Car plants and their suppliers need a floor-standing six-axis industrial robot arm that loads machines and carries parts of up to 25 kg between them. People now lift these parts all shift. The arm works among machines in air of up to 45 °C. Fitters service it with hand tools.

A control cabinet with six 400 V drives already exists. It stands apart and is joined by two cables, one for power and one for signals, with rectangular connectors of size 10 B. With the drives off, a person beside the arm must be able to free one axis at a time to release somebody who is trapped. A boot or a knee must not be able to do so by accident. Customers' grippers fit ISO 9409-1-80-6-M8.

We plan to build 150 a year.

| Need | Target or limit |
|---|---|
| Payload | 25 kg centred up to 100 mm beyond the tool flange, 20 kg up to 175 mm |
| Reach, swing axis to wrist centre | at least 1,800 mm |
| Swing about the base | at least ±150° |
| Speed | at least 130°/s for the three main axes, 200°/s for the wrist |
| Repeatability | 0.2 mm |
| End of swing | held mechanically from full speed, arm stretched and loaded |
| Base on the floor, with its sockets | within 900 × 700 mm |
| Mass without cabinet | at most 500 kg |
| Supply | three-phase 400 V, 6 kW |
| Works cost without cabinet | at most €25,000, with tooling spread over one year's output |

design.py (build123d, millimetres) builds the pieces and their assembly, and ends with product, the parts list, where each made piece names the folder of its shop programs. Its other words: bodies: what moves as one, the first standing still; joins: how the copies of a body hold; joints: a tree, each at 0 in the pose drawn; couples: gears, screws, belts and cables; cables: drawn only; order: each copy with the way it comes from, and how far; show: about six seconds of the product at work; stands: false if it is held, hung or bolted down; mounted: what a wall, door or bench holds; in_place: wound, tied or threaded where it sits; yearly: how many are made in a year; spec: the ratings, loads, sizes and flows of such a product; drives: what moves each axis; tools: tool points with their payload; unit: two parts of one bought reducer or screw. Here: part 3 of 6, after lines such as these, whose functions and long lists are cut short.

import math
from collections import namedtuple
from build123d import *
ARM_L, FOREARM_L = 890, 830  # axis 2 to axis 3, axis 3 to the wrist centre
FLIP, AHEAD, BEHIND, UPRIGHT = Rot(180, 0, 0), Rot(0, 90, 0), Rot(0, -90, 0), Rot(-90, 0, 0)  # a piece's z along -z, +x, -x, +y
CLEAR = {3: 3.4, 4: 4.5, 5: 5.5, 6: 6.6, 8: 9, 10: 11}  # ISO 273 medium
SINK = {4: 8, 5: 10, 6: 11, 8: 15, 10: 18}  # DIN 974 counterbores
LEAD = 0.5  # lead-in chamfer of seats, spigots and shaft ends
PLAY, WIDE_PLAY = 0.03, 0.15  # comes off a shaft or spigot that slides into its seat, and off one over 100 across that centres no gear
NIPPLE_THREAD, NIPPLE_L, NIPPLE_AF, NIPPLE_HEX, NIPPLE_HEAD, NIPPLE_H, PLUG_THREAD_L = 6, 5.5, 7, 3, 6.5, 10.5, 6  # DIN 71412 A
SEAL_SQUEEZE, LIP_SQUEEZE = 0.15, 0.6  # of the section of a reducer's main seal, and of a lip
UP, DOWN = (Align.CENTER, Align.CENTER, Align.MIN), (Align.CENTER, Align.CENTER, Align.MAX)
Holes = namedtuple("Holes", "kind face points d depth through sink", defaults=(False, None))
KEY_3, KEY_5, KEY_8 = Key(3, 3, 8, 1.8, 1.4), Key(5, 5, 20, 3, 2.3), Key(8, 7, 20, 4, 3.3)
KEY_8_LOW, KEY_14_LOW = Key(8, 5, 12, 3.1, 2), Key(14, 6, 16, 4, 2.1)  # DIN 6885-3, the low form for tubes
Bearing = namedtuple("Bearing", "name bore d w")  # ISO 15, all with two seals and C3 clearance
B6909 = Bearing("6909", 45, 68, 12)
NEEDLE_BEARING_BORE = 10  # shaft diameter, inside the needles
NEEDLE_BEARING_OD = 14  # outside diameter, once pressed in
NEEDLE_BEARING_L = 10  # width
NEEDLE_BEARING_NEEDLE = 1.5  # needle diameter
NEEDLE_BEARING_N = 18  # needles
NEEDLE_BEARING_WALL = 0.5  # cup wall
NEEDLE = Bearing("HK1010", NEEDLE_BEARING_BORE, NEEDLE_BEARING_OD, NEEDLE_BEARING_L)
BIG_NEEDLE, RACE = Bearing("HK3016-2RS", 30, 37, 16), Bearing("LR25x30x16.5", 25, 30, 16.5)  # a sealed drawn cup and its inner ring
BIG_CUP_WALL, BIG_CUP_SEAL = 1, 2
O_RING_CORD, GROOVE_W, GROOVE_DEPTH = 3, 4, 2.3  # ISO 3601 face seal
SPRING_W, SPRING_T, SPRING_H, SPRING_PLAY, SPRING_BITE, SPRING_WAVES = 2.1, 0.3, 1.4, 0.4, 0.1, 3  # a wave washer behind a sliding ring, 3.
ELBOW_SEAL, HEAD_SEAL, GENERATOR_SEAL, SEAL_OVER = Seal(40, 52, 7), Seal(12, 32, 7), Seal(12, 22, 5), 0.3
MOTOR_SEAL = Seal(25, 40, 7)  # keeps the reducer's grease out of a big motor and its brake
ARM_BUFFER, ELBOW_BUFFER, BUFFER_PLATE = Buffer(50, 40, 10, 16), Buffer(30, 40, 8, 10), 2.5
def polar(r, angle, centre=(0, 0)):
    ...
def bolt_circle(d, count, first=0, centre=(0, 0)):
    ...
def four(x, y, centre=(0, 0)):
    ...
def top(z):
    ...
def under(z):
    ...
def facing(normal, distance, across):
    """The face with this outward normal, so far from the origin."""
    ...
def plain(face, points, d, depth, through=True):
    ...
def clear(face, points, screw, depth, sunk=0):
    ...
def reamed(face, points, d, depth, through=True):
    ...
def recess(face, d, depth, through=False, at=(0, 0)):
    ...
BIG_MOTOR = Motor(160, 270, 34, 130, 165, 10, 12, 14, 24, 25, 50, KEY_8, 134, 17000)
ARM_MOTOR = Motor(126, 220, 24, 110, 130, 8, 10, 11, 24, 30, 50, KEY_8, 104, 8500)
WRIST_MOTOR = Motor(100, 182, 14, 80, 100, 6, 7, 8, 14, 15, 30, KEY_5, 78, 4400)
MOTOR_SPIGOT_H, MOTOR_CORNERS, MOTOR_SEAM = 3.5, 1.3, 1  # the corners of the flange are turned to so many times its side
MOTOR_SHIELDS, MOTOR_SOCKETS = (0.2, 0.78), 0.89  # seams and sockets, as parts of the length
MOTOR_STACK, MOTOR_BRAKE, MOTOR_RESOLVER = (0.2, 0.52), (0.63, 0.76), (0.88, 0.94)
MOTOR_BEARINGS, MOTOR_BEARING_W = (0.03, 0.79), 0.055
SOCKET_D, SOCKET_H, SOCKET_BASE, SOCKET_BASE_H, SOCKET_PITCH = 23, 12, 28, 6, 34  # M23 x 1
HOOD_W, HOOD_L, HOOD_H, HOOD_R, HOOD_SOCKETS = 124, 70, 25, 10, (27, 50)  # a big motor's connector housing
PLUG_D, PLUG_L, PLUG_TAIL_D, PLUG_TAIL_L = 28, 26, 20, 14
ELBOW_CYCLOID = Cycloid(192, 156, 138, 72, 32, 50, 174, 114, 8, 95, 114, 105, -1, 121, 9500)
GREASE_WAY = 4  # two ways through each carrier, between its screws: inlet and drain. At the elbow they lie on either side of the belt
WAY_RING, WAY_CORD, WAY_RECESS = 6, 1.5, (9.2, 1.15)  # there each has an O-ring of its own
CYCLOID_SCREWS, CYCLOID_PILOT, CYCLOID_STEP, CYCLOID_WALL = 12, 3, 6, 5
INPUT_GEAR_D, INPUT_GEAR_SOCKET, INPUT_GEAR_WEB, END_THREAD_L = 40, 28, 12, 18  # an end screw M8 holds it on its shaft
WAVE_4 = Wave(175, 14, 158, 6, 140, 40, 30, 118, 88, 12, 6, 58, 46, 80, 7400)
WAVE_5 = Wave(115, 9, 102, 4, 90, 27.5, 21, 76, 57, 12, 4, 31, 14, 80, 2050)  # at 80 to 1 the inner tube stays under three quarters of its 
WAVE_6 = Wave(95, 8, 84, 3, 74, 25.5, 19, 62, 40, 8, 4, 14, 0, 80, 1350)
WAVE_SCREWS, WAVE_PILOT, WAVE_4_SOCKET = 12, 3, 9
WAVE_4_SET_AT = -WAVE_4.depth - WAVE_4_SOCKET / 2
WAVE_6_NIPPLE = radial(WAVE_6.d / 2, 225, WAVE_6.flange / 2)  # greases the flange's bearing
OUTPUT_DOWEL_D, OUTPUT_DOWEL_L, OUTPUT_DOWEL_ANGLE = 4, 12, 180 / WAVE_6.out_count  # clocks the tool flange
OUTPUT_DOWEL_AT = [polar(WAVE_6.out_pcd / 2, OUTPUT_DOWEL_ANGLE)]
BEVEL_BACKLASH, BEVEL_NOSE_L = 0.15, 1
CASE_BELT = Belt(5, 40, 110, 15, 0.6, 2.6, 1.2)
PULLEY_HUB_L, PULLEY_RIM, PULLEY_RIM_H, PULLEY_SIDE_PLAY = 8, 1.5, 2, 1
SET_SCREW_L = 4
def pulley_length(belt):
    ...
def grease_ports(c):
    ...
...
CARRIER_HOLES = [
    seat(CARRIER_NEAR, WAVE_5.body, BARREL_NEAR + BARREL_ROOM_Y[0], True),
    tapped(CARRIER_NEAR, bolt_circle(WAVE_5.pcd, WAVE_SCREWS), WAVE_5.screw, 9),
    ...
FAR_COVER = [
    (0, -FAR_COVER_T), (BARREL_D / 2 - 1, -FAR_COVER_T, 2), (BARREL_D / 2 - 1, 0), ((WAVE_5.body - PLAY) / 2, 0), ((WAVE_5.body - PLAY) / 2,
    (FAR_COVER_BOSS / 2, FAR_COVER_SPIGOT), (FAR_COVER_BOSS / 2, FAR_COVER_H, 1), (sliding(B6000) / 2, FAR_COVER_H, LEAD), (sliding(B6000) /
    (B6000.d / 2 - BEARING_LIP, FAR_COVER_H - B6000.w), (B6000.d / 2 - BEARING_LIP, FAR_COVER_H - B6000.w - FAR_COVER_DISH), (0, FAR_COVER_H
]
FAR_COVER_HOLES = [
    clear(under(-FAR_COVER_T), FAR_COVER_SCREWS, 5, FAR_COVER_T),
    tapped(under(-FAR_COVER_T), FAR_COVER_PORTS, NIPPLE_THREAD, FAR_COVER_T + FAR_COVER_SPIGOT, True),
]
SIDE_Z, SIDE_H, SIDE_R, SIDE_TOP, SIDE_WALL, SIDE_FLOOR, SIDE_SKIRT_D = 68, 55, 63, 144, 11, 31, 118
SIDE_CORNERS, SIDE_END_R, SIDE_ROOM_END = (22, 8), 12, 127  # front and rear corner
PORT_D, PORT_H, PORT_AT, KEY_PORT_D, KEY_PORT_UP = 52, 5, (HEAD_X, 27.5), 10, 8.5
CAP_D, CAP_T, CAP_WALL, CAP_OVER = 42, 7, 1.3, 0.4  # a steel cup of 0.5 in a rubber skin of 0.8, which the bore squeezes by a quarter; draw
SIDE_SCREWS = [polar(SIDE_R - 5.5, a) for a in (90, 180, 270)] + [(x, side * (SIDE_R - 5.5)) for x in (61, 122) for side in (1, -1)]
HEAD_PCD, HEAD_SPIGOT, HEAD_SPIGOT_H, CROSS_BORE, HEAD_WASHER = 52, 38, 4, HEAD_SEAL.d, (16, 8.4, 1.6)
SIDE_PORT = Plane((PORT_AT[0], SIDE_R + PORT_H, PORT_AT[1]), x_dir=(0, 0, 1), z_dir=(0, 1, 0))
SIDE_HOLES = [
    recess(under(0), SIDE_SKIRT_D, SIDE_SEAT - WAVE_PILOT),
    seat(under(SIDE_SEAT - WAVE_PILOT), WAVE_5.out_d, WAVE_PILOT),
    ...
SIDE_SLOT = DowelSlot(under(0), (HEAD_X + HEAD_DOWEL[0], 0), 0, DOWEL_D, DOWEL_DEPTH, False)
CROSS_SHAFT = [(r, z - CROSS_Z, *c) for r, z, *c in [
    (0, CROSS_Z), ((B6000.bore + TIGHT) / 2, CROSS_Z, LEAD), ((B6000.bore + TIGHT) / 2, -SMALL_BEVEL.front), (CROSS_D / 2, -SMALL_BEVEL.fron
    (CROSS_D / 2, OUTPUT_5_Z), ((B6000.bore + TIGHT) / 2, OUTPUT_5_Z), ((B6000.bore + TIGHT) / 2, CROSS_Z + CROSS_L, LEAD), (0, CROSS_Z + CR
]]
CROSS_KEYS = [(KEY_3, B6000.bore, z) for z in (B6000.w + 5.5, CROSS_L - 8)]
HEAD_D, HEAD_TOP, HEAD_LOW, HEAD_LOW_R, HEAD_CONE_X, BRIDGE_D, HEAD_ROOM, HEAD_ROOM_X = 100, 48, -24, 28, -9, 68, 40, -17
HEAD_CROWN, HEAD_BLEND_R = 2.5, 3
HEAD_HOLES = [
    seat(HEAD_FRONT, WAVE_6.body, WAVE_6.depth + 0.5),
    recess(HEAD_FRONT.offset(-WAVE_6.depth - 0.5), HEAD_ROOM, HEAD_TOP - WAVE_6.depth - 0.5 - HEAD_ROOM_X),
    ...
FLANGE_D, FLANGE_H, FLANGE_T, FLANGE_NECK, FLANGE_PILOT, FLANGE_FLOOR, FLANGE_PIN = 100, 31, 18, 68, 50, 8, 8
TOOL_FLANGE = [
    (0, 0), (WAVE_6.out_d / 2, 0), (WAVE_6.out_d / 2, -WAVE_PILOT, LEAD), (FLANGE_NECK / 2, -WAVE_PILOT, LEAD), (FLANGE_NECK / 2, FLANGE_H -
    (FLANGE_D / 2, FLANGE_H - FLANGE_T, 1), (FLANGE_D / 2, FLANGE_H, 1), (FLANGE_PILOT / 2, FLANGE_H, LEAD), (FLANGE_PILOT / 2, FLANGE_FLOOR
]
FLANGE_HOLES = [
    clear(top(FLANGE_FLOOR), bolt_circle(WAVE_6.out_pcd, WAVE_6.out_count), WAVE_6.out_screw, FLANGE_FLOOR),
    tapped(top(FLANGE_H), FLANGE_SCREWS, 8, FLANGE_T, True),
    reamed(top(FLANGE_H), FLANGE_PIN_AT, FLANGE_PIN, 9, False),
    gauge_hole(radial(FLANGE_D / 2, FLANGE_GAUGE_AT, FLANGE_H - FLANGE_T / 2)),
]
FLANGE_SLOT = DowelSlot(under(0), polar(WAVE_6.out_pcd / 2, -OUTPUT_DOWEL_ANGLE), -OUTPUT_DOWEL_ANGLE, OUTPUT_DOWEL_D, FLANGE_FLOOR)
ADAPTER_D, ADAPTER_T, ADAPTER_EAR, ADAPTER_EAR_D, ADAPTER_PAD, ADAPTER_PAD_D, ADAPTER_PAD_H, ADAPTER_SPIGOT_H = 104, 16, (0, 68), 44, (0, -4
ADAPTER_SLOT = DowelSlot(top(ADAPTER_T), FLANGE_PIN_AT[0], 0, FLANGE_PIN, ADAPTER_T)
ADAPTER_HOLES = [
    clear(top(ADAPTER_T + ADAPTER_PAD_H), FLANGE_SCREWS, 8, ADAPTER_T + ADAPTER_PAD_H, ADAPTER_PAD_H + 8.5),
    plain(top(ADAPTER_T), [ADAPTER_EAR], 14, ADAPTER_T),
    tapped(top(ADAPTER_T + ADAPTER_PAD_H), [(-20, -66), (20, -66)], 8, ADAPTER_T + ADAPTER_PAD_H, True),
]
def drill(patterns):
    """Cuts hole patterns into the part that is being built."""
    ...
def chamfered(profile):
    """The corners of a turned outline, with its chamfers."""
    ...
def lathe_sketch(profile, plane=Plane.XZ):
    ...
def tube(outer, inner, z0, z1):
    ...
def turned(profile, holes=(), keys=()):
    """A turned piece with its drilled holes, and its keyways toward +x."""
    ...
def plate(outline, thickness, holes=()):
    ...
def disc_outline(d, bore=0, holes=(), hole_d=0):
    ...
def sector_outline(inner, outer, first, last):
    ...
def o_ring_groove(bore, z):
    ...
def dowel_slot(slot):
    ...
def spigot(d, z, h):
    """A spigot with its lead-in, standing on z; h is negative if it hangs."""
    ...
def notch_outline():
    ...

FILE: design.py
def make_elbow_hub():
    with BuildPart() as hub:
        revolve(lathe_sketch(ELBOW_HUB), Axis.Z)
        revolve(lathe_sketch(tube(ELBOW_HUB_D - 2 * HUB_WALL, ELBOW_LAND_D, RELIEF_Z, RELIEF_FLOOR)), Axis.Z, mode=Mode.SUBTRACT)
        extrude(notch_outline(), amount=NOTCH_DEPTH, mode=Mode.SUBTRACT)
        drill(ELBOW_HUB_HOLES)
    return hub.part


def stop_outline(inner, outer, half, faces):
    """A sector with its ends square to the buffers of axis 3."""
    with BuildSketch() as outline:
        add(sector_outline(inner, outer, -half, half))
        for face in faces:
            split(bisect_by=face, keep=Keep.BOTTOM)
    return outline.sketch


def holder_outline():
    return stop_outline(HOLDER_IN, ELBOW_HUB_D / 2 - HUB_WALL, HOLDER_HALF, HOLDER_FACES)


def make_buffer_holder():
    return plate(holder_outline(), HOLDER_H, HOLDER_HOLES)


def elbow_lug_outline():
    return stop_outline(ELBOW_CYCLOID.body / 2, ELBOW_LUG_R, ELBOW_LUG_HALF, ELBOW_LUG_FACES)


def make_elbow_lug():
    return plate(elbow_lug_outline(), ELBOW_LUG_H, ELBOW_LUG_HOLES)


def skin_outline(window):
    half = [ARM_HALF - EDGE_T / math.cos(math.radians(ARM_TAPER)) - x * math.tan(math.radians(ARM_TAPER)) for x in (0, ARM_L)]
    with BuildSketch() as outline:
        Polygon((0, -half[0]), (ARM_L, -half[1]), (ARM_L, half[1]), (0, half[0]), align=None)
        for x, d in ((0, SHOULDER_HUB_D), (ARM_L, ELBOW_HUB_D), (MOTOR_3_X, window)):
            with Locations((x, 0)):
                Circle(d / 2, mode=Mode.SUBTRACT)
    return outline.sketch


def motor_facing():
    with BuildSketch() as outline:
        with Locations((MOTOR_3_X, 0)):
            RectangleRounded(*MOTOR_FACING)
    return outline.sketch


def make_inner_skin():
    with BuildPart() as skin:
        extrude(skin_outline(PULLEY_WINDOW), amount=INNER_SKIN_T, dir=(0, 0, 1))
        extrude(motor_facing(), amount=MOTOR_FACING_DEPTH, mode=Mode.SUBTRACT)
        drill(INNER_SKIN_HOLES)
    return skin.part


def make_outer_skin():
    return plate(skin_outline(SERVICE_WINDOW), OUTER_SKIN_T, OUTER_SKIN_HOLES)


EDGE = Pos(0, ARM_HALF) * Rot(0, 0, -ARM_TAPER) * Pos(0, -EDGE_T / 2)  # the middle of an edge bar, in the arm


def edge_ends():
    """Where the edge bar's two mitres cross its middle: each touches its hub."""
    ends = []
    for x, d, mitre, way in ((0, SHOULDER_HUB_D, EDGE_MITRES[0], 1), (ARM_L, ELBOW_HUB_D, EDGE_MITRES[1], -1)):
        hub = (EDGE.inverse() * Pos(x, 0)).position
        y = max(d / 2 * math.sin(math.radians(mitre)), -hub.Y - EDGE_T / 2)
        ends.append(hub.X + way * (math.sqrt(d**2 / 4 - y**2) + (y + hub.Y) * math.tan(math.radians(mitre))))
    return ends


def make_arm_edge():
    (x0, x1), (run0, run1) = edge_ends(), (EDGE_T / 2 * math.tan(math.radians(m)) for m in EDGE_MITRES)
    with BuildPart() as bar:
        with BuildSketch():
            Polygon((x0 + run0, -EDGE_T / 2), (x1 - run1, -EDGE_T / 2), (x1 + run1, EDGE_T / 2), (x0 - run0, EDGE_T / 2), align=None)
        extrude(amount=EDGE_W / 2, both=True)
    return bar.part


def make_stop_lug():
    with BuildSketch() as outline:
        add(sector_outline(SHOULDER_HUB_D / 2, STOP_LUG_R, *STOP_LUG_ANGLES))
        fillet([outline.vertices().sort_by_distance(polar(STOP_LUG_R, angle))[0] for angle in STOP_LUG_ANGLES], STOP_LUG_CORNER_R)
    return plate(outline.sketch, STOP_LUG_H)


def hoist_outline():
    with BuildSketch() as outline:
        with Locations((HOIST_OUT, HOIST_TOP)):
            Rectangle(HOIST_OUT / 2, HOIST_OUT / 2, align=Align.MAX)
        Circle(ELBOW_HUB_D / 2, mode=Mode.SUBTRACT)
        with Locations(Rot(0, 0, -HOIST_AT) * Pos(-ARM_L, -ARM_HALF) * Rot(0, 0, ARM_TAPER)):
            Rectangle(ARM_L, ARM_HALF, align=Align.MIN, mode=Mode.SUBTRACT)
    return outline.sketch


def make_hoist_block():
    return plate(hoist_outline(), HOIST_T, HOIST_HOLES)


def make_zero_mark():
    with BuildSketch() as outline:
        Rectangle(MARK_W, MARK_W)
    return plate(outline.sketch, MARK_T, MARK_HOLES)


def motor_plate_outline():
    with BuildSketch() as outline:
        RectangleRounded(MOTOR_PLATE_X, MOTOR_PLATE_Y, MOTOR_PLATE_R)
        with Locations(*MOTOR_PLATE_SCREWS):
            SlotCenterToCenter(MOTOR_SLOT, CLEAR[8], mode=Mode.SUBTRACT)
    return outline.sketch


def make_motor_plate():
    return plate(motor_plate_outline(), MOTOR_PLATE_T, MOTOR_PLATE_HOLES)


def make_conduit_post():
    with BuildPart() as post:
        with BuildSketch(Plane.YZ) as section:
            Polygon((0, 0), (-POST_FOOT, 0), (-POST_FOOT, -POST_T), (-POST_T, -POST_T), (-POST_T, -POST_L), (0, -POST_L), align=None)
            fillet(section.vertices().sort_by_distance((-POST_T, -POST_T))[0], POST_BEND_R)
            fillet(section.vertices().sort_by_distance((0, 0))[0], POST_BEND_R + POST_T)
        extrude(amount=POST_W / 2, both=True)
        drill(POST_HOLES)
    return post.part


def make_pulley_shaft():
    return turned(PULLEY_SHAFT, PULLEY_SHAFT_HOLES, PULLEY_SHAFT_KEYS)


def make_pulley_spacer():
    return turned(SPACER)


def make_shoulder_cover():
    return plate(disc_outline(SHOULDER_HUB_D + 2, 0, rim_screws(SHOULDER_HUB_D), CLEAR[5]), COVER_T)


def elbow_cover_outline(tab_end):
    with BuildSketch() as outline:
        add(disc_outline(ELBOW_HUB_D + 2, 0, rim_screws(ELBOW_HUB_D), CLEAR[5]))
        with Locations((tab_end, 0)):
            Rectangle(-tab_end / 2, TAB_W, align=(Align.MIN, Align.CENTER))
    return outline.sketch


def make_elbow_cover():
    bend = Axis((TAB_X, 0, -TAB_BEND_R), (0, -1, 0))
    with BuildPart() as cover:
        extrude(elbow_cover_outline(TAB_X), amount=COVER_T)
        end = cover.faces().sort_by(Axis.X)[0]
        revolve(end, bend, TAB_ANGLE)
        extrude(end.rotate(bend, TAB_ANGLE), amount=TAB_L)
    return cover.part


def make_service_cover():
    return plate(disc_outline(SERVICE_D, 0, SERVICE_SCREWS, CLEAR[5]), COVER_T)


def make_service_gasket():
    return plate(disc_outline(SERVICE_D, SERVICE_WINDOW, SERVICE_SCREWS, CLEAR[5]), GASKET_T)


# ================================================================ elbow
def rounded_section(x, half_y, half_z, fullness):
    """A section across x between an ellipse (2) and a rectangle; both halves lean in from the parting."""
    lean, edges = math.tan(math.radians(DRAFT)) * half_z, []
    for side in (1, -1):
        points = []
        for k in range(17):
            c, s = math.cos(k * math.pi / 16), math.sin(k * math.pi / 16)
            r = (abs(c) ** fullness + abs(s) ** fullness) ** (-1 / fullness)
            points.append(Vector(x, (half_y - lean * r * s) * r * c, side * half_z * r * s))
        edges.append(Edge.make_spline(points, [Vector(0, -lean, way * side * half_z) for way in (1, -1)], parameters=list(range(17))))
    return Face(Wire(edges))


def housing_flange():
    """The rear flange, which thins from the parting to its top and bottom."""
    slope, faces = math.tan(math.radians(DRAFT)), []
    for z, y, back in [(-z, y, back) for z, y, back in HOUSING_FLANGE[:0:-1]] + HOUSING_FLANGE:
        x0, x1 = HOUSING_REAR + back, HOUSING_REAR + HOUSING_FLANGE_T + (HOUSING_ROWS[0][2] - abs(z)) * slope
        faces.append(Face(Wire.make_polygon([(x0, -y, z), (x1, -y, z), (x1, y, z), (x0, y, z)])))
    return faces


def housing_outside(stock=0, nose_stock=0):
    with BuildPart() as body:
        loft([rounded_section(*row) for row in HOUSING_ROWS])
        with BuildSketch(HOUSING_BOSS.offset(stock)):
            Circle(BOSS_D / 2)
        extrude(amount=-BOSS_Z + 20 - stock)
        fillet(body.edges(Select.NEW), CAST_R)
        with BuildSketch(HOUSING_PAD.offset(stock)):
            with Locations((PAD_X, 0)):
                SlotOverall(PAD_L, PAD_W)
        extrude(amount=-PAD_Y / 2)
        fillet(body.edges(Select.NEW), CAST_R)
        loft(housing_flange(), ruled=True)
        for face in (HOUSING_FRONT.offset(nose_stock), HOUSING_BACK.offset(stock)):
            split(bisect_by=face, keep=Keep.BOTTOM)
    return body.part


def housing_core(prints=0):
    with BuildPart() as core:
        loft([rounded_section(*row) for row in HOUSING_ROOM])
        loft([rounded_section(*[size - CAST_R for size in HOUSING_ROOM[0]][:3], HOUSING_ROOM[0][3]), rounded_section(*HOUSING_ROOM[0])], ruled=True)
        for face, d, depth in ((HOUSING_FRONT, WAVE_4.body - 2 * STOCK, 70), (HOUSING_BACK, REAR_PILOT - 2 * STOCK, 40), (HOUSING_BOSS, BOSS_CORE, BOSS_Z - 20)):
            with Locations(face.offset(prints)):
                Cylinder(d / 2, depth + prints, align=DOWN)
    return core.part


def make_elbow_housing():
    with BuildPart() as housing:
        add(housing_outside())
        add(housing_core(), mode=Mode.SUBTRACT)
        drill(HOUSING_HOLES)
    return housing.part


def make_gauge_post():
    return turned(GAUGE_POST, GAUGE_POST_HOLES)


def bearing_plate_outline():
    with BuildSketch() as outline:
        RectangleRounded(CASE_X, CASE_Y, CASE_R)
        RectangleRounded(PLATE_X, PLATE_Y, PLATE_R)
        fillet([outline.vertices().sort_by_distance(p)[0] for p in four(CASE_X / 2, PLATE_Y / 2)], PLATE_R)
    return outline.sketch

def make_bearing_plate():
    with BuildPart() as piece:
        extrude(bearing_plate_outline(), amount=PLATE_T)
        with BuildSketch(Plane.YZ) as section:
            Rectangle(CASE_Y, PLATE_T, align=(Align.CENTER, Align.MIN))
            fillet(section.vertices().group_by(Axis.Y)[0], PLATE_END_R)
        extrude(amount=PLATE_X, both=True, mode=Mode.INTERSECT)
        revolve(spigot(REAR_PILOT - PLAY, 0, -PLATE_SPIGOT_H), Axis.Z)
        drill(PLATE_HOLES)
        extrude(dowel_slot(PLATE_SLOT), amount=-PLATE_SLOT.depth, mode=Mode.SUBTRACT)
    return piece.part


def belt_room(axis):
    """The room for the belt of axis 4 or 5, from the middle of the case to its motor."""
    with BuildSketch() as room:
        with Locations((0, MOTOR_SEATS[axis][0] / 2)):
            SlotCenterToCenter(CASE_BELT.centres, CASE_ROOM, rotation=90)
    return room.sketch


def spigot_slot(axis):
    """The spigot of motor 4 or 5 slides in it."""
    y = math.copysign(CASE_BELT.centres + (BELT_TAKE_UP - BELT_SLACKEN) / 2, MOTOR_SEATS[axis][0])
    with BuildSketch() as slot:
        with Locations((0, y)):
            SlotCenterToCenter(BELT_TAKE_UP + BELT_SLACKEN, WRIST_MOTOR.spigot + SLIDE_PLAY, rotation=90)
    return slot.sketch


def make_belt_case():
    with BuildPart() as case:
        with BuildSketch():
            RectangleRounded(CASE_X, CASE_Y, CASE_R)
        extrude(amount=MOTOR_SEATS[6][1])
        for axis in (4, 5):
            y, height = MOTOR_SEATS[axis]
            with Locations((0, math.copysign(CASE_STEP_Y + CASE_Y / 4, y), height)):
                Box(CASE_X, CASE_Y / 2, CASE_X, align=UP, mode=Mode.SUBTRACT)
            extrude(belt_room(axis), amount=height - CASE_WALL, mode=Mode.SUBTRACT)
            extrude(Pos(0, 0, height) * spigot_slot(axis), amount=-CASE_WALL, mode=Mode.SUBTRACT)
        drill(CASE_HOLES)
    return case.part


def make_drive_tube():
    return turned(DRIVE_TUBE, keys=DRIVE_TUBE_KEYS)


# ================================================================ forearm
def make_root_hub():
    return turned(ROOT_HUB, ROOT_HUB_HOLES)


def make_root_flange():
    with BuildPart() as flange:
        revolve(lathe_sketch(ROOT_FLANGE), Axis.Z)
        drill(ROOT_FLANGE_HOLES)
        extrude(dowel_slot(ROOT_SLOT), amount=-ROOT_SLOT.depth, mode=Mode.SUBTRACT)
    return flange.part


def make_forearm_tube():
    return plate(disc_outline(TUBE_D, TUBE_D - 2 * TUBE_WALL), TUBE_L)


def ear_outline():
    with BuildSketch() as outline:
        Circle(EAR_D / 2)
        RectangleRounded(EAR_W, EAR_H, EAR_R)
        fillet([outline.vertices().sort_by_distance(p)[0] for p in four(EAR_W / 2, EAR_D / 2)], EAR_R)
    return outline.sketch


def make_ear_flange():
    with BuildPart() as flange:
        extrude(ear_outline(), amount=EAR_T)
        revolve(spigot(TUBE_SPIGOT, EAR_T, TUBE_SPIGOT_H), Axis.Z)
        drill(EAR_HOLES)
        extrude(dowel_slot(EAR_SLOT), amount=-EAR_SLOT.depth, mode=Mode.SUBTRACT)
    return flange.part


def make_bearing_sleeve():
    return turned(SLEEVE, SLEEVE_HOLES)


def make_inner_tube():
    return turned(INNER_TUBE, PEG_SEATS + PEG_HOLES, INNER_TUBE_KEYS)


def make_steady_bush():
    return turned(BUSH, BUSH_HOLES)


def make_central_shaft():
    return turned(CENTRAL_SHAFT, keys=CENTRAL_KEYS)


# ================================================================ wrist
ABOUT_X, ABOUT_Y = Plane((0, 0, 0), x_dir=(0, 1, 0), z_dir=(0, 0, -1)), Plane.XY  # planes for outlines that are revolved about x and y


def carrier_outside(stock=0):
    rear, slope = NECK_X - stock, math.tan(math.radians(DRAFT))
    with BuildPart() as body:
        revolve(lathe_sketch([(0, -BARREL_NEAR - stock), (BARREL_D / 2, -BARREL_NEAR - stock), (BARREL_D / 2, BARREL_FAR + stock), (0, BARREL_FAR + stock)], ABOUT_Y), Axis.Y)
        revolve(lathe_sketch([(0, rear), (EAR_D / 2 - 1, rear), (EAR_D / 2 - 1, NECK_X + 4), (NECK_D / 2, NECK_TAPER_X), (NECK_D / 2, 0), (0, 0)], ABOUT_X), Axis.X)
        fillet(body.edges(Select.NEW), CAST_R)
        for side in (1, -1):
            faces = []
            for x, z in (LUG_TOE, (LUG_X, EAR_H / 2)):
                half = EAR_W / 2 + (EAR_H / 2 - z) * slope
                faces.append(Face(Wire.make_polygon([(rear, -half, side * z), (x, -half, side * z), (x, half, side * z), (rear, half, side * z)])))
            loft(faces, ruled=True)
            fillet([edge for edge in body.edges(Select.NEW) if edge.center().X > rear + 1], LUG_BLEND_R)
    return body.part


def carrier_core(prints=0):
    bore, (y0, y1) = WAVE_5.body / 2 - STOCK, BARREL_ROOM_Y
    with BuildPart() as core:
        revolve(lathe_sketch([(0, -BARREL_NEAR - prints), (bore, -BARREL_NEAR - prints), (bore, y0), (BARREL_ROOM / 2, y0, CAST_R),
                              (BARREL_ROOM / 2, y1, CAST_R), (bore, y1), (bore, BARREL_FAR + prints), (0, BARREL_FAR + prints)], ABOUT_Y), Axis.Y)
        with Locations(CARRIER_BACK.offset(prints)):
            Cylinder(SLEEVE_D / 2 - STOCK, prints - NECK_X, align=DOWN)
    return core.part


def make_wrist_carrier():
    with BuildPart() as carrier:
        add(carrier_outside())
        add(carrier_core(), mode=Mode.SUBTRACT)
        with BuildSketch(facing((0, -1, 0), NECK_GROOVE_FLOOR, (1, 0, 0))):
            SlotCenterPoint((NECK_X, 0), (NECK_GROOVE_END, 0), NECK_GROOVE_W)
        extrude(amount=EAR_D / 2 - NECK_GROOVE_FLOOR, mode=Mode.SUBTRACT)
        drill(CARRIER_HOLES)
    return carrier.part


def make_far_cover():
    return turned(FAR_COVER, FAR_COVER_HOLES)


def make_gap_ring():
    """Drawn free: it grows to its size as it is stretched on the barrel."""
    return plate(disc_outline(GAP_RING_D - GAP_RING_STRETCH, BARREL_D - GAP_RING_STRETCH), GAP_RING_T)


def make_cross_shaft():
    return turned(CROSS_SHAFT, keys=CROSS_KEYS)


def side_outline(radius=SIDE_R, end=SIDE_TOP, corners=SIDE_CORNERS):
    with BuildSketch() as outline:
        Circle(radius)
        Rectangle(end, 2 * radius, align=(Align.MIN, Align.CENTER))
        for side, r in zip((-1, 1), corners):
            fillet(outline.vertices().sort_by_distance((end, side * radius))[0], r)
    return outline.sketch


def side_room():
    return side_outline(SIDE_R - SIDE_WALL, SIDE_ROOM_END, (SIDE_WALL, SIDE_WALL))


def side_face():
    with BuildSketch() as outline:
        add(side_outline())
        split(bisect_by=Plane.YZ.offset(SIDE_TOP - SIDE_END_R), keep=Keep.BOTTOM)
    return outline.sketch


def make_side_housing():
    with BuildPart() as housing:
        extrude(side_outline(), amount=SIDE_H)
        with Locations(SIDE_PORT):
            Cylinder(PORT_D / 2, PORT_H + 1, align=DOWN)
        with BuildSketch(Plane.XZ) as section:
            with Locations((SIDE_TOP, 0)):
                Rectangle(2 * SIDE_TOP, SIDE_H, align=(Align.MAX, Align.MIN))
            fillet(section.vertices().sort_by_distance((SIDE_TOP, SIDE_H))[0], SIDE_END_R)
        extrude(amount=2 * SIDE_R, both=True, mode=Mode.INTERSECT)
        extrude(Pos(0, 0, SIDE_FLOOR) * side_room(), amount=SIDE_H, mode=Mode.SUBTRACT)
        drill(SIDE_HOLES)
        extrude(dowel_slot(SIDE_SLOT), amount=-SIDE_SLOT.depth, mode=Mode.SUBTRACT)
    return housing.part


def make_side_cover():
    return plate(side_face(), COVER_T, [clear(top(COVER_T), SIDE_SCREWS, 4, COVER_T)])


def make_side_gasket():
    return plate(side_face() - side_room(), GASKET_T, [clear(top(GASKET_T), SIDE_SCREWS, 4, GASKET_T)])


def head_outside(stock=0):
    end = SIDE_Z + stock
    with BuildPart() as body:
        revolve(lathe_sketch([(0, HEAD_LOW - HEAD_CROWN), (HEAD_LOW_R, HEAD_LOW), (HEAD_D / 2, HEAD_CONE_X),
                              (HEAD_D / 2, HEAD_TOP + stock), (0, HEAD_TOP + stock)], ABOUT_X), Axis.X)
        revolve(lathe_sketch([(0, 0), (-HEAD_LOW - 2, 0), (BRIDGE_D / 2, 2 * CAST_R + 2), (BRIDGE_D / 2, end), (0, end)]), Axis.Z)
        fillet(body.edges(Select.NEW), HEAD_BLEND_R)
    return body.part


def make_wrist_head():
    with BuildPart() as head:
        add(head_outside())
        revolve(spigot(HEAD_SPIGOT - PLAY, SIDE_Z, HEAD_SPIGOT_H), Axis.Z)
        drill(HEAD_HOLES)
    return head.part


def make_tool_flange():
    with BuildPart() as flange:
        revolve(lathe_sketch(TOOL_FLANGE), Axis.Z)
        drill(FLANGE_HOLES)
        extrude(dowel_slot(FLANGE_SLOT), amount=-FLANGE_SLOT.depth, mode=Mode.SUBTRACT)
    return flange.part


def adapter_outline():
    with BuildSketch() as outline:
        Circle(ADAPTER_D / 2)
        with Locations(ADAPTER_PAD):
            Circle(ADAPTER_PAD_D / 2)
        with Locations((0, ADAPTER_EAR[1] / 2)):
            SlotCenterToCenter(ADAPTER_EAR[1], ADAPTER_EAR_D, rotation=90)
        fillet([v for v in outline.vertices() if abs(math.hypot(v.X, v.Y) - ADAPTER_D / 2) < 0.01 and abs(v.Y) > 1], EAR_R)
    return outline.sketch


def make_adapter_plate():
    with BuildPart() as adapter:
        extrude(adapter_outline(), amount=ADAPTER_T)
        with Locations((*ADAPTER_PAD, ADAPTER_T)):
            Cylinder(ADAPTER_PAD_D / 2, ADAPTER_PAD_H, align=UP)
        revolve(spigot(FLANGE_PILOT - PLAY, 0, -ADAPTER_SPIGOT_H), Axis.Z)
        drill(ADAPTER_HOLES)
        extrude(dowel_slot(ADAPTER_SLOT), amount=-ADAPTER_SLOT.depth, mode=Mode.SUBTRACT)
    return adapter.part


# ================================================================ bought: motors
def key_sketch(key, shaft, z):
    """A key's outline on the floor of its keyway, toward +x."""
    with BuildSketch(Plane((shaft / 2 - key.shaft_depth, 0, z), x_dir=(0, 0, 1), z_dir=(1, 0, 0))) as outline:
        SlotOverall(key.length, key.w)
    return outline.sketch


def keyed_bore(bore, key, z):
    with BuildSketch(top(z)) as outline:
        Circle(bore / 2)
        Rectangle(bore / 2 + key.hub_depth, key.w + PLAY, align=(Align.MIN, Align.CENTER))
    return outline.sketch


def along_motor(m, parts):
    return sorted(-m.length * part for part in parts)


def motor_bearing_size(m):
    return Bearing("", m.journal, 2 * m.shaft + 4, MOTOR_BEARING_W * m.length)


def motor_sockets(m):
    """Power, then signal: each on its base, pointing along +x."""
    out, (y, z) = (HOOD_H, HOOD_SOCKETS) if m is BIG_MOTOR else (SOCKET_BASE_H, (0, (1 - MOTOR_SOCKETS) * m.length))
    return [Pos(m.side / 2 + out, y + side * SOCKET_PITCH / 2, z - m.length) * AHEAD for side in (1, -1)]


def motor_section(m, inset):
    with BuildSketch() as section:
        Rectangle(m.side - 2 * inset, m.side - 2 * inset)
        chamfer(section.vertices(), m.corner)
        with PolarLocations(m.pcd / 2 + m.side / 4, 4, 45):  # room for the screws and their key
            SlotCenterToCenter(m.side / 2, SINK[m.screw] + 2, mode=Mode.SUBTRACT)
    return section.sketch


def make_motor_case(m):
    (rear, front), b = along_motor(m, MOTOR_SHIELDS), motor_bearing_size(m)
    z0, z1 = (-m.length * part for part in MOTOR_BEARINGS)
    with BuildPart() as case:
        with BuildSketch():
            Rectangle(m.side, m.side)
            Circle(MOTOR_CORNERS * m.side / 2, mode=Mode.INTERSECT)
        extrude(amount=-m.flange)
        drill([plain(top(0), bolt_circle(m.pcd, 4, 45), m.hole, m.flange)])
        for inset, high, low in ((0, -m.flange, front), (MOTOR_SEAM, front, rear), (0, rear, -m.length)):
            extrude(Pos(0, 0, high) * motor_section(m, inset), amount=low - high)
        revolve(spigot(m.spigot - (WIDE_PLAY if m is ARM_MOTOR else PLAY), 0, MOTOR_SPIGOT_H), Axis.Z)
        if m is BIG_MOTOR:
            with BuildSketch(top(-m.length)):
                with Locations((m.side / 2 + HOOD_H, 0)):
                    RectangleRounded(HOOD_H + HOOD_R, HOOD_W, HOOD_R, align=(Align.MAX, Align.CENTER))
            extrude(amount=HOOD_L)
            drill([recess(top(MOTOR_SPIGOT_H), MOTOR_SEAL.d, MOTOR_SPIGOT_H + MOTOR_SEAL.w)])
        with Locations(*motor_sockets(m)):
            Box(SOCKET_BASE, SOCKET_BASE, SOCKET_BASE_H, align=DOWN)
            Cylinder(SOCKET_D / 2, SOCKET_H, align=UP)
        neck, room = b.bore / 2 + 0.5, m.stator / 2
        revolve(lathe_sketch([(0, MOTOR_SPIGOT_H), (neck, MOTOR_SPIGOT_H), (neck, z0), (b.d / 2, z0), (b.d / 2, z0 - b.w), (room, z0 - b.w), (room, z1), (b.d / 2, z1),
                              (b.d / 2, z1 - b.w), (0.7 * room, z1 - b.w), (0.7 * room, 4 - m.length), (0, 4 - m.length)]), Axis.Z, mode=Mode.SUBTRACT)
    return case.part


def make_motor_stator(m):
    (low, high), r, heads = along_motor(m, MOTOR_STACK), m.stator / 2, 0.08 * m.length
    return turned([(0.6 * r, low), (0.66 * r, low), (0.66 * r, low - heads, 3), (0.92 * r, low - heads, 3), (0.92 * r, low), (r, low),
                   (r, high), (0.92 * r, high), (0.92 * r, high + heads, 3), (0.66 * r, high + heads, 3), (0.66 * r, high), (0.6 * r, high)])


def end_thread(m):
    return [Holes("drill", top(m.reach), [(0, 0)], 8, END_THREAD_L)] if m is not WRIST_MOTOR else []


def motor_key(m):
    return m.key, m.shaft, m.reach - m.key.length / 2 - 3


def make_motor_rotor(m):
    (low, high), journal, magnets = along_motor(m, MOTOR_STACK), (motor_bearing_size(m).bore - 2 * PLAY) / 2, 0.3 * m.stator - 0.6
    end, shaft = along_motor(m, MOTOR_RESOLVER)[0], (m.shaft - PLAY) / 2
    with BuildPart() as rotor:
        revolve(lathe_sketch([(0, end), (journal, end), (journal, low), (magnets, low), (magnets, high), (journal, high),
                              (journal, 0), (shaft, 0), (shaft, m.reach, LEAD), (0, m.reach)]), Axis.Z)
        extrude(key_sketch(*motor_key(m)), amount=m.key.h, mode=Mode.SUBTRACT if m is ARM_MOTOR else Mode.ADD)  # the arm motor's key goes in after the spacer
        drill(end_thread(m))
    return rotor.part


def make_motor_bearing(m):
    b = motor_bearing_size(m)
    return turned(tube(b.d, b.bore, -b.w, 0))


def make_motor_brake(m):
    (low, high), bore = along_motor(m, MOTOR_BRAKE), motor_bearing_size(m).bore / 2 + 0.5
    r, disc = m.stator / 2, high - 0.25 * (high - low)
    return turned([(bore, low), (r, low), (r, disc - 2), (0.8 * r, disc - 2), (0.8 * r, disc), (0.95 * r, disc), (0.95 * r, high), (bore, high)])


def make_motor_resolver(m):
    return turned(tube(0.7 * m.stator, motor_bearing_size(m).bore + 1, *along_motor(m, MOTOR_RESOLVER)))


def make_motor_plug():
    return turned([(SOCKET_D / 2, 0), (PLUG_D / 2, 0, 1), (PLUG_D / 2, PLUG_L, 2), (PLUG_TAIL_D / 2, PLUG_L), (PLUG_TAIL_D / 2, PLUG_L + PLUG_TAIL_L, 1),
                   (0, PLUG_L + PLUG_TAIL_L), (0, SOCKET_H), (SOCKET_D / 2, SOCKET_H)])


# ================================================================ bought: reducers
def cycloid_bearings(c):
    """The two main bearings: their size, and the upper face of each."""
    w = c.length / 6
    return Bearing("", c.carrier - 2 * w + 6, c.carrier + 6, w), (-2.5 * CYCLOID_STEP, CYCLOID_WALL + 3 + w - c.length)


def make_cycloid_case(c):
    b, (upper, lower) = cycloid_bearings(c)
    body, pins = (c.body - WIDE_PLAY) / 2, c.carrier / 2 - 4
    with BuildPart() as case:
        revolve(lathe_sketch([(0, -c.length), (body, -c.length, 1), (body, -c.flange_low), (c.d / 2, -c.flange_low, 1), (c.d / 2, -c.flange_top, 1), (body, -c.flange_top),
                              (body, -CYCLOID_STEP, 1), (b.d / 2, -CYCLOID_STEP), (b.d / 2, upper - b.w), (pins, upper - b.w), (pins, lower), (b.d / 2, lower),
                              (b.d / 2, CYCLOID_WALL - c.length), (0, CYCLOID_WALL - c.length)]), Axis.Z)
        drill([clear(top(-c.flange_top), bolt_circle(c.case_pcd, CYCLOID_SCREWS), c.screw, c.flange_low - c.flange_top)])
        if c is ELBOW_CYCLOID:
            drill([reamed(top(-c.flange_top), [CASE_3_DOWEL], LUG_DOWEL_D, c.flange_low - c.flange_top)])
    return case.part


def carrier_threads(c):
    return Holes("drill", top(0), bolt_circle(c.carrier_pcd, CYCLOID_SCREWS), c.screw, 1.5 * c.screw)


def make_cycloid_carrier(c):
    b, (upper, lower) = cycloid_bearings(c)
    face, race, discs, bore = (c.carrier - PLAY) / 2, b.bore / 2 - PLAY, c.carrier / 2 - 4.5, INPUT_GEAR_D / 2 + 1
    middle = (upper - b.w + lower) / 2
    with BuildPart() as carrier:
        revolve(lathe_sketch([(bore, 0, LEAD), (face, 0, LEAD), (face, upper + PLAY), (race, upper + PLAY), (race, upper - b.w - 1), (discs, upper - b.w - 1),
                              (discs, middle + 0.5), (race, middle + 0.5), (race, middle - 0.5), (discs, middle - 0.5), (discs, lower + 1), (race, lower + 1),
                              (race, lower - b.w), (bore, lower - b.w)]), Axis.Z)
        revolve(o_ring_groove(c.o_ring, 0), Axis.Z, mode=Mode.SUBTRACT)
        drill([carrier_threads(c), plain(top(0), grease_ports(c), GREASE_WAY, c.length)])
        if c is ELBOW_CYCLOID:
            drill([recess(top(0), ELBOW_SEAL.d, ELBOW_SEAL.w - c.stand), plain(top(0), grease_ports(c), *WAY_RECESS)])
    return carrier.part


def end_screw_hole(c):
    below = c.length - CYCLOID_WALL - 1 - INPUT_GEAR_SOCKET
    return clear(under(-INPUT_GEAR_SOCKET - below), [(0, 0)], 8, below, below - INPUT_GEAR_WEB)


def make_cycloid_input(c):
    with BuildPart() as gear:
        revolve(lathe_sketch([(0, c.stand), (INPUT_GEAR_D / 2, c.stand, 1), (INPUT_GEAR_D / 2, CYCLOID_WALL + 1 - c.length, 1), (0, CYCLOID_WALL + 1 - c.length)]), Axis.Z)
        extrude(keyed_bore(BIG_MOTOR.shaft, KEY_8, c.stand), amount=-c.stand - INPUT_GEAR_SOCKET, mode=Mode.SUBTRACT)
        drill([end_screw_hole(c)])
    return gear.part


def make_cycloid_bearing(c):
    b = cycloid_bearings(c)[0]
    return turned(tube(b.d, b.bore, -b.w, 0))


def shaft_seal(seat_d, shaft, z0, z1):
    """Drawn free: its lip is smaller than its shaft."""
    return turned(tube(seat_d, shaft - SEAL_SQUEEZE * (seat_d - shaft), z0, z1))


def make_cycloid_seal(c):
    return shaft_seal(cycloid_bearings(c)[0].d, c.carrier - PLAY, -2 * CYCLOID_STEP, -CYCLOID_STEP)


def make_lip_seal(seal):
    """Drawn free: its lip is smaller than its shaft."""
    outer, heel = (seal.d + SEAL_OVER) / 2, seal.shaft / 2 + LEAD
    return turned([(outer, -seal.w), (outer, 0), (heel, 0), (seal.shaft / 2 - LIP_SQUEEZE, -2 * seal.w / 3), (heel, -seal.w)])


def wave_cup(w):
    """The flexspline's radius, and where its teeth begin and end."""
    return 0.36 * w.body, 4 - w.depth, -0.45 * w.depth


def wave_ports(w):
    return [Holes("drill", WAVE_6_NIPPLE, [(0, 0)], NIPPLE_THREAD, NIPPLE_L + 2)] if w is WAVE_6 else []


def make_wave_housing(w):
    (cup, low, high), body, race = wave_cup(w), (w.body - (WIDE_PLAY if w is WAVE_4 else PLAY)) / 2, w.out_d / 2 + PLAY
    with BuildPart() as housing:
        revolve(lathe_sketch([(w.shaft / 2 + PLAY, -w.depth), (body, -w.depth, 0.8), (body, 0), (w.d / 2, 0, LEAD), (w.d / 2, w.flange, LEAD), (body, w.flange),
                              (body, w.out_z - WAVE_PILOT - 1, 0.8), (race + 3, w.out_z - WAVE_PILOT - 1), (race + 3, w.flange + 3), (race, w.flange + 3), (race, 2), (cup + 3, 2),
                              (cup + 3, high), (cup + 0.2, high), (cup + 0.2, low - 1), (w.shaft / 2 + PLAY, low - 1)]), Axis.Z)
        drill([clear(top(w.flange), bolt_circle(w.pcd, WAVE_SCREWS), w.screw, w.flange), *wave_ports(w)])
    return housing.part


def wave_threads(w):
    return Holes("drill", top(w.out_z), bolt_circle(w.out_pcd, w.out_count), w.out_screw, 2.5 * w.out_screw)


def make_wave_output(w):
    (cup, low, _), rim, bore = wave_cup(w), (w.out_d - PLAY) / 2, w.shaft / 2 + PLAY
    dowel = [reamed(top(w.out_z), OUTPUT_DOWEL_AT, OUTPUT_DOWEL_D, OUTPUT_DOWEL_L / 2 + 1, False)] if w is WAVE_6 else []
    return turned([(bore, w.out_z, LEAD), (rim, w.out_z, LEAD), (rim, 2 + PLAY), (cup, 2 + PLAY), (cup, low), (cup - 1, low), (cup - 1, 2 + PLAY), (bore, 2 + PLAY)],
                  [wave_threads(w), *dowel])


def make_wave_seal(w):
    return shaft_seal(w.out_d + 2 * PLAY + 6, w.out_d - PLAY, w.flange + 3, w.out_z - WAVE_PILOT - 1)


def make_wave_generator(w, bevel=None, apex=0):
    """With a keyed stub for a bevel gear whose apex lies so far below the seat, or else with a keyed socket."""
    (cup, low, high), shaft, bore = wave_cup(w), w.shaft / 2, w.bore / 2
    end = bevel.back - apex if bevel else -w.depth - WAVE_4_SOCKET
    with BuildPart() as generator:
        revolve(lathe_sketch([(0, end), (shaft, end), (shaft, low), (cup - 1.2, low), (cup - 1.2, high), (shaft, high), (shaft, w.out_z - 1, LEAD), (0, w.out_z - 1)]), Axis.Z)
        if bevel:
            revolve(spigot(bevel.bore - PLAY, end, bevel.front - bevel.back), Axis.Z)
            extrude(key_sketch(bevel.key, bevel.bore, (bevel.front + bevel.back) / 2 - apex), amount=bevel.key.h)
        else:
            extrude(keyed_bore(B6909.bore, KEY_14_LOW, end), amount=DRIVE_SOCKET_L + 1, mode=Mode.SUBTRACT)
            drill([set_screw_hole(B6909.bore, w.shaft, WAVE_4_SET_AT, 4)])
        if bore:
            Cylinder(bore if bevel else DRIVE_TUBE_BORE / 2 + 4, 4 * w.depth + 2 * apex, mode=Mode.SUBTRACT)
        if w is WAVE_5:
            drill([recess(top(w.out_z - 1), GENERATOR_SEAL.d, GENERATOR_SEAL.w)])
    return generator.part


# ================================================================ bought: gears, belts, bearings
def set_screw_face(bore, z):
    """Where a set screw's top lies: a quarter turn from the key."""
    return Plane((0, bore / 2 + SET_SCREW_L, z), x_dir=(1, 0, 0), z_dir=(0, 1, 0))


def set_screw_hole(bore, hub, z, screw):
    rise = hub / 2 - bore / 2 - SET_SCREW_L
    return Holes("drill", set_screw_face(bore, z).offset(rise), [(0, 0)], screw, hub / 2 - bore / 4)

def make_bevel_gear(g):
    """Its apex at the origin, its hub toward +z, a tooth and the keyway toward +x."""
    r, m, slant = g.module * g.teeth / 2, g.module, math.sqrt(0.5)
    cone, toe = r / slant, 1 - g.face * slant / r
    base = cone * math.cos(math.radians(20))  # on the back cone the teeth are those of a spur gear of that radius

    def involute(radius):
        angle = math.acos(min(base / radius, 1))
        return math.tan(angle) - angle

    flank = [(h, (cone + h) * ((math.pi * m / 2 - BEVEL_BACKLASH) / (2 * cone) + involute(cone) - involute(cone + h))) for h in (-1.6 * m, -0.6 * m, 0, 0.5 * m, 0.95 * m)]
    heel = [Vector(r + h * slant, side * half, r - h * slant) for side in (1, -1) for h, half in flank[::side]]
    root = (r - 1.25 * m * slant, r + 1.25 * m * slant)
    with BuildPart() as gear:
        revolve(lathe_sketch([(0, g.front), (min(root[0] * toe, root[0] * g.front / root[1]), g.front), (root[0] * toe, max(root[1] * toe, g.front + 0.01)), root, (g.hub / 2, root[1]),
                              (g.hub / 2, g.back - BEVEL_NOSE_L), (g.nose / 2, g.back - BEVEL_NOSE_L), (g.nose / 2, g.back), (0, g.back)]), Axis.Z)
        tooth = loft([Face(Wire.make_polygon([p * size for p in heel])) for size in (toe + 0.01, 0.99)], ruled=True, mode=Mode.PRIVATE)
        with PolarLocations(0, g.teeth):
            add(tooth)
        extrude(keyed_bore(g.bore, g.key, 0), amount=g.back, mode=Mode.SUBTRACT)
        drill([set_screw_hole(g.bore, g.hub, g.set_at, g.set_screw)])
    return gear.part


def pitch_radius(belt):
    return belt.pitch * belt.teeth / (2 * math.pi)


def make_pulley(p):
    """The hub's end on z = 0, a groove and the keyway toward +x."""
    belt, r, length = p.belt, pitch_radius(p.belt), pulley_length(p.belt)
    with BuildPart() as pulley:
        with BuildSketch(top(PULLEY_HUB_L)):
            Circle(r - belt.land)
            with PolarLocations(r, belt.teeth):
                SlotOverall(2 * belt.tooth + 0.3, 0.62 * belt.pitch, mode=Mode.SUBTRACT)
        extrude(amount=length - PULLEY_HUB_L)
        with Locations(*[(0, 0, z) for z in (PULLEY_HUB_L, length - PULLEY_RIM)[:p.rims]]):
            Cylinder(r + PULLEY_RIM_H, PULLEY_RIM, align=UP)
        Cylinder(p.hub / 2, PULLEY_HUB_L, align=UP)
        if p.nose:
            Cylinder(INNER_TUBE_D / 2, p.nose, align=DOWN)
        extrude(keyed_bore(p.bore, p.key, -p.nose), amount=length + p.nose, mode=Mode.SUBTRACT)
        if p.set_screw:
            drill([set_screw_hole(p.bore, p.hub, PULLEY_HUB_L / 2, p.set_screw)])
    return pulley.part


def belt_teeth(belt):
    return 2 * belt.centres // belt.pitch + belt.teeth


def make_belt(belt):
    """Round two equal pulleys, one at the origin and one along +x."""
    r, runs, turn = pitch_radius(belt), belt.centres // belt.pitch, 360 / belt.teeth
    tooth = [(-belt.land, -0.28 * belt.pitch), (0.2 - belt.tooth, -0.14 * belt.pitch), (0.2 - belt.tooth, 0.14 * belt.pitch), (-belt.land, 0.28 * belt.pitch)]
    half = [(k * belt.pitch, -90) for k in range(runs)] + [(belt.centres, -90 + k * turn) for k in range(belt.teeth // 2)]
    inside = [(x + u, v) for x, angle in half for u, v in shifted(tooth, r, 0, angle)]
    inside += [(belt.centres - x, -y) for x, y in inside]
    with BuildPart() as loop:
        with BuildSketch(mode=Mode.PRIVATE) as back:
            with Locations((belt.centres / 2, 0)):
                SlotCenterToCenter(belt.centres, 2 * (r + belt.back))
        extrude(Pos(0, 0, -belt.w / 2) * Face(back.wire(), [Wire.make_polygon(inside)]), amount=belt.w, dir=(0, 0, 1), clean=False)
    return loop.part


def make_coupling():
    """Two slit hubs with a bellows between them, whose folds are drawn solid"""
    r, near, far = COUPLING_D / 2, COUPLING_HUB, COUPLING_L - COUPLING_HUB
    folds = [(r - 1 if k % 2 else BELLOWS_BORE / 2 + 0.5, near + (far - near) * k / (2 * BELLOWS_FOLDS)) for k in range(2 * BELLOWS_FOLDS + 1)]
    with BuildPart() as coupling:
        revolve(lathe_sketch([(0, 0), (r, 0, 1), (r, near), *folds, (r, far), (r, COUPLING_L, 1), (0, COUPLING_L)]), Axis.Z)
        revolve(lathe_sketch(tube(BELLOWS_BORE, 0, near, far)), Axis.Z, mode=Mode.SUBTRACT)
        for bore, key, z in ((NEEDLE.bore, KEY_3, 0), (WRIST_MOTOR.shaft, KEY_5, far)):
            extrude(keyed_bore(bore, key, z), amount=COUPLING_HUB, mode=Mode.SUBTRACT)
            with Locations(Rot(0, 0, COUPLING_CLAMP_AT) * Pos(-r / 2, 0, z)):
                Box(r, COUPLING_SLIT, COUPLING_HUB, align=UP, mode=Mode.SUBTRACT)
        drill(COUPLING_HOLES + COUPLING_THREADS)
    return coupling.part


def race_diameter(b):
    return b.bore + 0.32 * (b.d - b.bore)


def ball_track(b, play=0):
    """The balls are drawn as one ridge in the outer ring, which runs in the inner ring's groove"""
    r, groove, middle = race_diameter(b) / 2 + play, 0.05 * (b.d - b.bore), b.w / 2
    return [(r, 0), (r, middle - 2 * groove), (r - groove, middle - groove), (r - groove, middle + groove), (r, middle + 2 * groove), (r, b.w)]


def make_inner_ring(b):
    return turned([(b.bore / 2, 0, 0.3), *ball_track(b), (b.bore / 2, b.w, 0.3)])


def make_outer_ring(b):
    return turned([(b.d / 2, 0, 0.3), (b.d / 2, b.w, 0.3), *ball_track(b, PLAY)[::-1]])


def make_needle_bearing_cup():
    with BuildPart() as cup:
        Cylinder(NEEDLE_BEARING_OD / 2, NEEDLE_BEARING_L)
        fillet(cup.edges().filter_by(GeomType.CIRCLE), 0.8 * NEEDLE_BEARING_WALL)  # drawn and rolled over
        Cylinder(NEEDLE_BEARING_OD / 2 - NEEDLE_BEARING_WALL, NEEDLE_BEARING_L - 2 * NEEDLE_BEARING_WALL, mode=Mode.SUBTRACT)
        Cylinder(NEEDLE_BEARING_BORE / 2 + 0.2 * NEEDLE_BEARING_NEEDLE, NEEDLE_BEARING_L, mode=Mode.SUBTRACT)  # the lips keep the cage in
    return Pos(0, 0, NEEDLE_BEARING_L / 2) * cup.part


def make_needle_bearing_needles():
    middle, room = (NEEDLE_BEARING_BORE + NEEDLE_BEARING_NEEDLE) / 2, NEEDLE_BEARING_L - 2 * NEEDLE_BEARING_WALL
    with BuildPart() as needles:
        Cylinder(middle + 0.25 * NEEDLE_BEARING_NEEDLE, room - 0.2)  # the cage
        Cylinder(middle - 0.2 * NEEDLE_BEARING_NEEDLE, room, mode=Mode.SUBTRACT)
        with PolarLocations(middle, NEEDLE_BEARING_N):
            Cylinder(NEEDLE_BEARING_NEEDLE / 2 - 0.01, room - 0.4 * NEEDLE_BEARING_NEEDLE - 0.6)
    return Pos(0, 0, NEEDLE_BEARING_L / 2) * needles.part


def make_rear_bearing_cup():
    d, w, lip = BIG_NEEDLE.d, BIG_NEEDLE.w, BIG_NEEDLE.bore / 2 + PLAY
    return turned([(lip, 0), (d / 2, 0, LEAD), (d / 2, w, LEAD), (lip, w), (lip, w - BIG_CUP_SEAL), (d / 2 - BIG_CUP_WALL, w - BIG_CUP_SEAL),
                   (d / 2 - BIG_CUP_WALL, BIG_CUP_SEAL), (lip, BIG_CUP_SEAL)])


def make_rear_bearing_needles():
    """Needles and cage as one ring"""
    return make_ring(BIG_NEEDLE.d - 2 * BIG_CUP_WALL - PLAY, BIG_NEEDLE.bore + PLAY, BIG_NEEDLE.w - 2 * BIG_CUP_SEAL - 2 * LEAD)


def make_race():
    return turned([(RACE.bore / 2, 0, 0.3), (RACE.d / 2, 0, LEAD), (RACE.d / 2, RACE.w, 0.3), (RACE.bore / 2, RACE.w, 0.3)])


def make_ring(outer, inner, height):
    return turned(tube(outer, inner, 0, height))


def make_wave_washer(b):
    """As fitted, with its crests a little into the ring and the shoulder that they press."""
    middle, rise = (b.d - SPRING_PLAY - SPRING_W) / 2, (SPRING_H - SPRING_T) / 2 + SPRING_BITE
    with BuildPart() as washer:
        for wave in range(SPRING_WAVES):
            for k in range(13):
                angle, z = 360 / SPRING_WAVES * (wave + k / 12), SPRING_H / 2 + rise * math.cos(k * math.pi / 6)
                with BuildSketch(Plane((*polar(middle, angle), z), x_dir=(*polar(1, angle), 0), z_dir=(*polar(1, angle + 90), 0))):
                    Rectangle(SPRING_W, SPRING_T)
            loft()
    return washer.part


def make_key(key):
    with BuildPart() as piece:
        with BuildSketch():
            SlotOverall(key.length, key.w)
        extrude(amount=key.h)
    return piece.part


def make_o_ring(bore, cord=O_RING_CORD):
    with BuildPart() as ring:
        Torus((bore + cord) / 2, cord / 2)
    return ring.part


# ================================================================ bought: fasteners and electrical parts
CAP_HEADS = {3: (5.5, 2.5), 4: (7, 3), 5: (8.5, 4), 6: (10, 5), 8: (13, 6), 10: (16, 8)}  # ISO 4762: head, key
BUTTON_HEADS = {4: (7.6, 2.5), 5: (9.5, 3), 6: (10.5, 4)}  # ISO 7380


def make_screw(standard, d, length):
    with BuildPart() as screw:
        shank = [(0, -length), (d / 2, -length, 0.1 * d), (d / 2, 0)]
        if standard == "ISO4762":
            (head, key), high = CAP_HEADS[d], d
            revolve(lathe_sketch(shank + [(head / 2, 0), (head / 2, high, 0.1 * d), (0, high)]), Axis.Z)
        elif standard == "ISO7380":
            (head, key), high = BUTTON_HEADS[d], 0.55 * d
            with BuildSketch(Plane.XZ):
                with BuildLine():
                    Polyline((0.4 * d, high), (0, high), *chamfered(shank), (head / 2, 0), (head / 2, 0.15 * high))
                    ThreePointArc((head / 2, 0.15 * high), (0.37 * head, 0.65 * high), (0.4 * d, high))
                make_face()
            revolve(axis=Axis.Z)
        else:
            key, high = d / 2, 0
            revolve(lathe_sketch(shank + [(0, 0)]), Axis.Z)
        with BuildSketch(top(high)):
            RegularPolygon(key / 2, 6, major_radius=False)
        extrude(amount=-0.5 * d, mode=Mode.SUBTRACT)
    return screw.part


def make_hexagon(across, bore, height):
    with BuildSketch() as outline:
        RegularPolygon(across / 2, 6, major_radius=False)
        Circle(bore / 2, mode=Mode.SUBTRACT)
    return plate(outline.sketch, height)


def make_dowel(d, length):
    return turned([(0, 0), (d / 2, 0, 0.1 * d), (d / 2, length, 0.1 * d), (0, length)])


def make_grease_nipple():
    r, ball = NIPPLE_THREAD / 2, NIPPLE_HEAD / 2
    with BuildPart() as nipple:
        with BuildSketch():
            RegularPolygon(NIPPLE_AF / 2, 6, major_radius=False)
        extrude(amount=NIPPLE_HEX)
        revolve(lathe_sketch([(0, -NIPPLE_L), (r, -NIPPLE_L, LEAD), (r, 0), (0.7 * ball, 0), (0.7 * ball, NIPPLE_H - 5), (ball, NIPPLE_H - 4),
                              (ball, NIPPLE_H - 3), (0.6 * ball, NIPPLE_H), (0, NIPPLE_H)]), Axis.Z)
    return nipple.part


def make_buffer_plate(b):
    return turned([(0, -b.stud), (b.screw / 2, -b.stud, 1), (b.screw / 2, 0), (b.d / 2, 0), (b.d / 2, BUFFER_PLATE), (0, BUFFER_PLATE)])


def make_buffer_rubber(b):
    return turned([(0, BUFFER_PLATE), (b.d / 2, BUFFER_PLATE), (b.d / 2, b.h, 3), (0, b.h)])


def make_sealing_cap(d, height):
    r = (d + CAP_OVER) / 2
    return turned([(0, 0), (r, 0, LEAD), (r, -height, LEAD), (r - CAP_WALL, -height), (r - CAP_WALL, -CAP_WALL), (0, -CAP_WALL)])


def make_push_button_body():
    r, well = PUSH_THREAD / 2, PUSH_CAP / 2 + PLAY
    with BuildPart() as body:
        revolve(lathe_sketch([(0, -PUSH_L), (r - 1, -PUSH_L), (r - 1, -PUSH_THREAD_L), (r, -PUSH_THREAD_L, LEAD), (r, 0), (PUSH_HEAD / 2, 0),
                              (PUSH_HEAD / 2, PUSH_HEAD_H, 1), (well, PUSH_HEAD_H), (well, PUSH_WELL), (0, PUSH_WELL)]), Axis.Z)
        with Locations(*[(side * PUSH_TAB_PITCH / 2, 0, -PUSH_L) for side in (1, -1)]):
            Box(*PUSH_TAB, align=DOWN)
    return body.part


def make_push_button_cap():
    low, high = PUSH_WELL + PUSH_TRAVEL, PUSH_HEAD_H + PUSH_RAISE
    return turned([(0, low), (PUSH_CAP / 2, low), (PUSH_CAP / 2, high, LEAD), (0, high)])
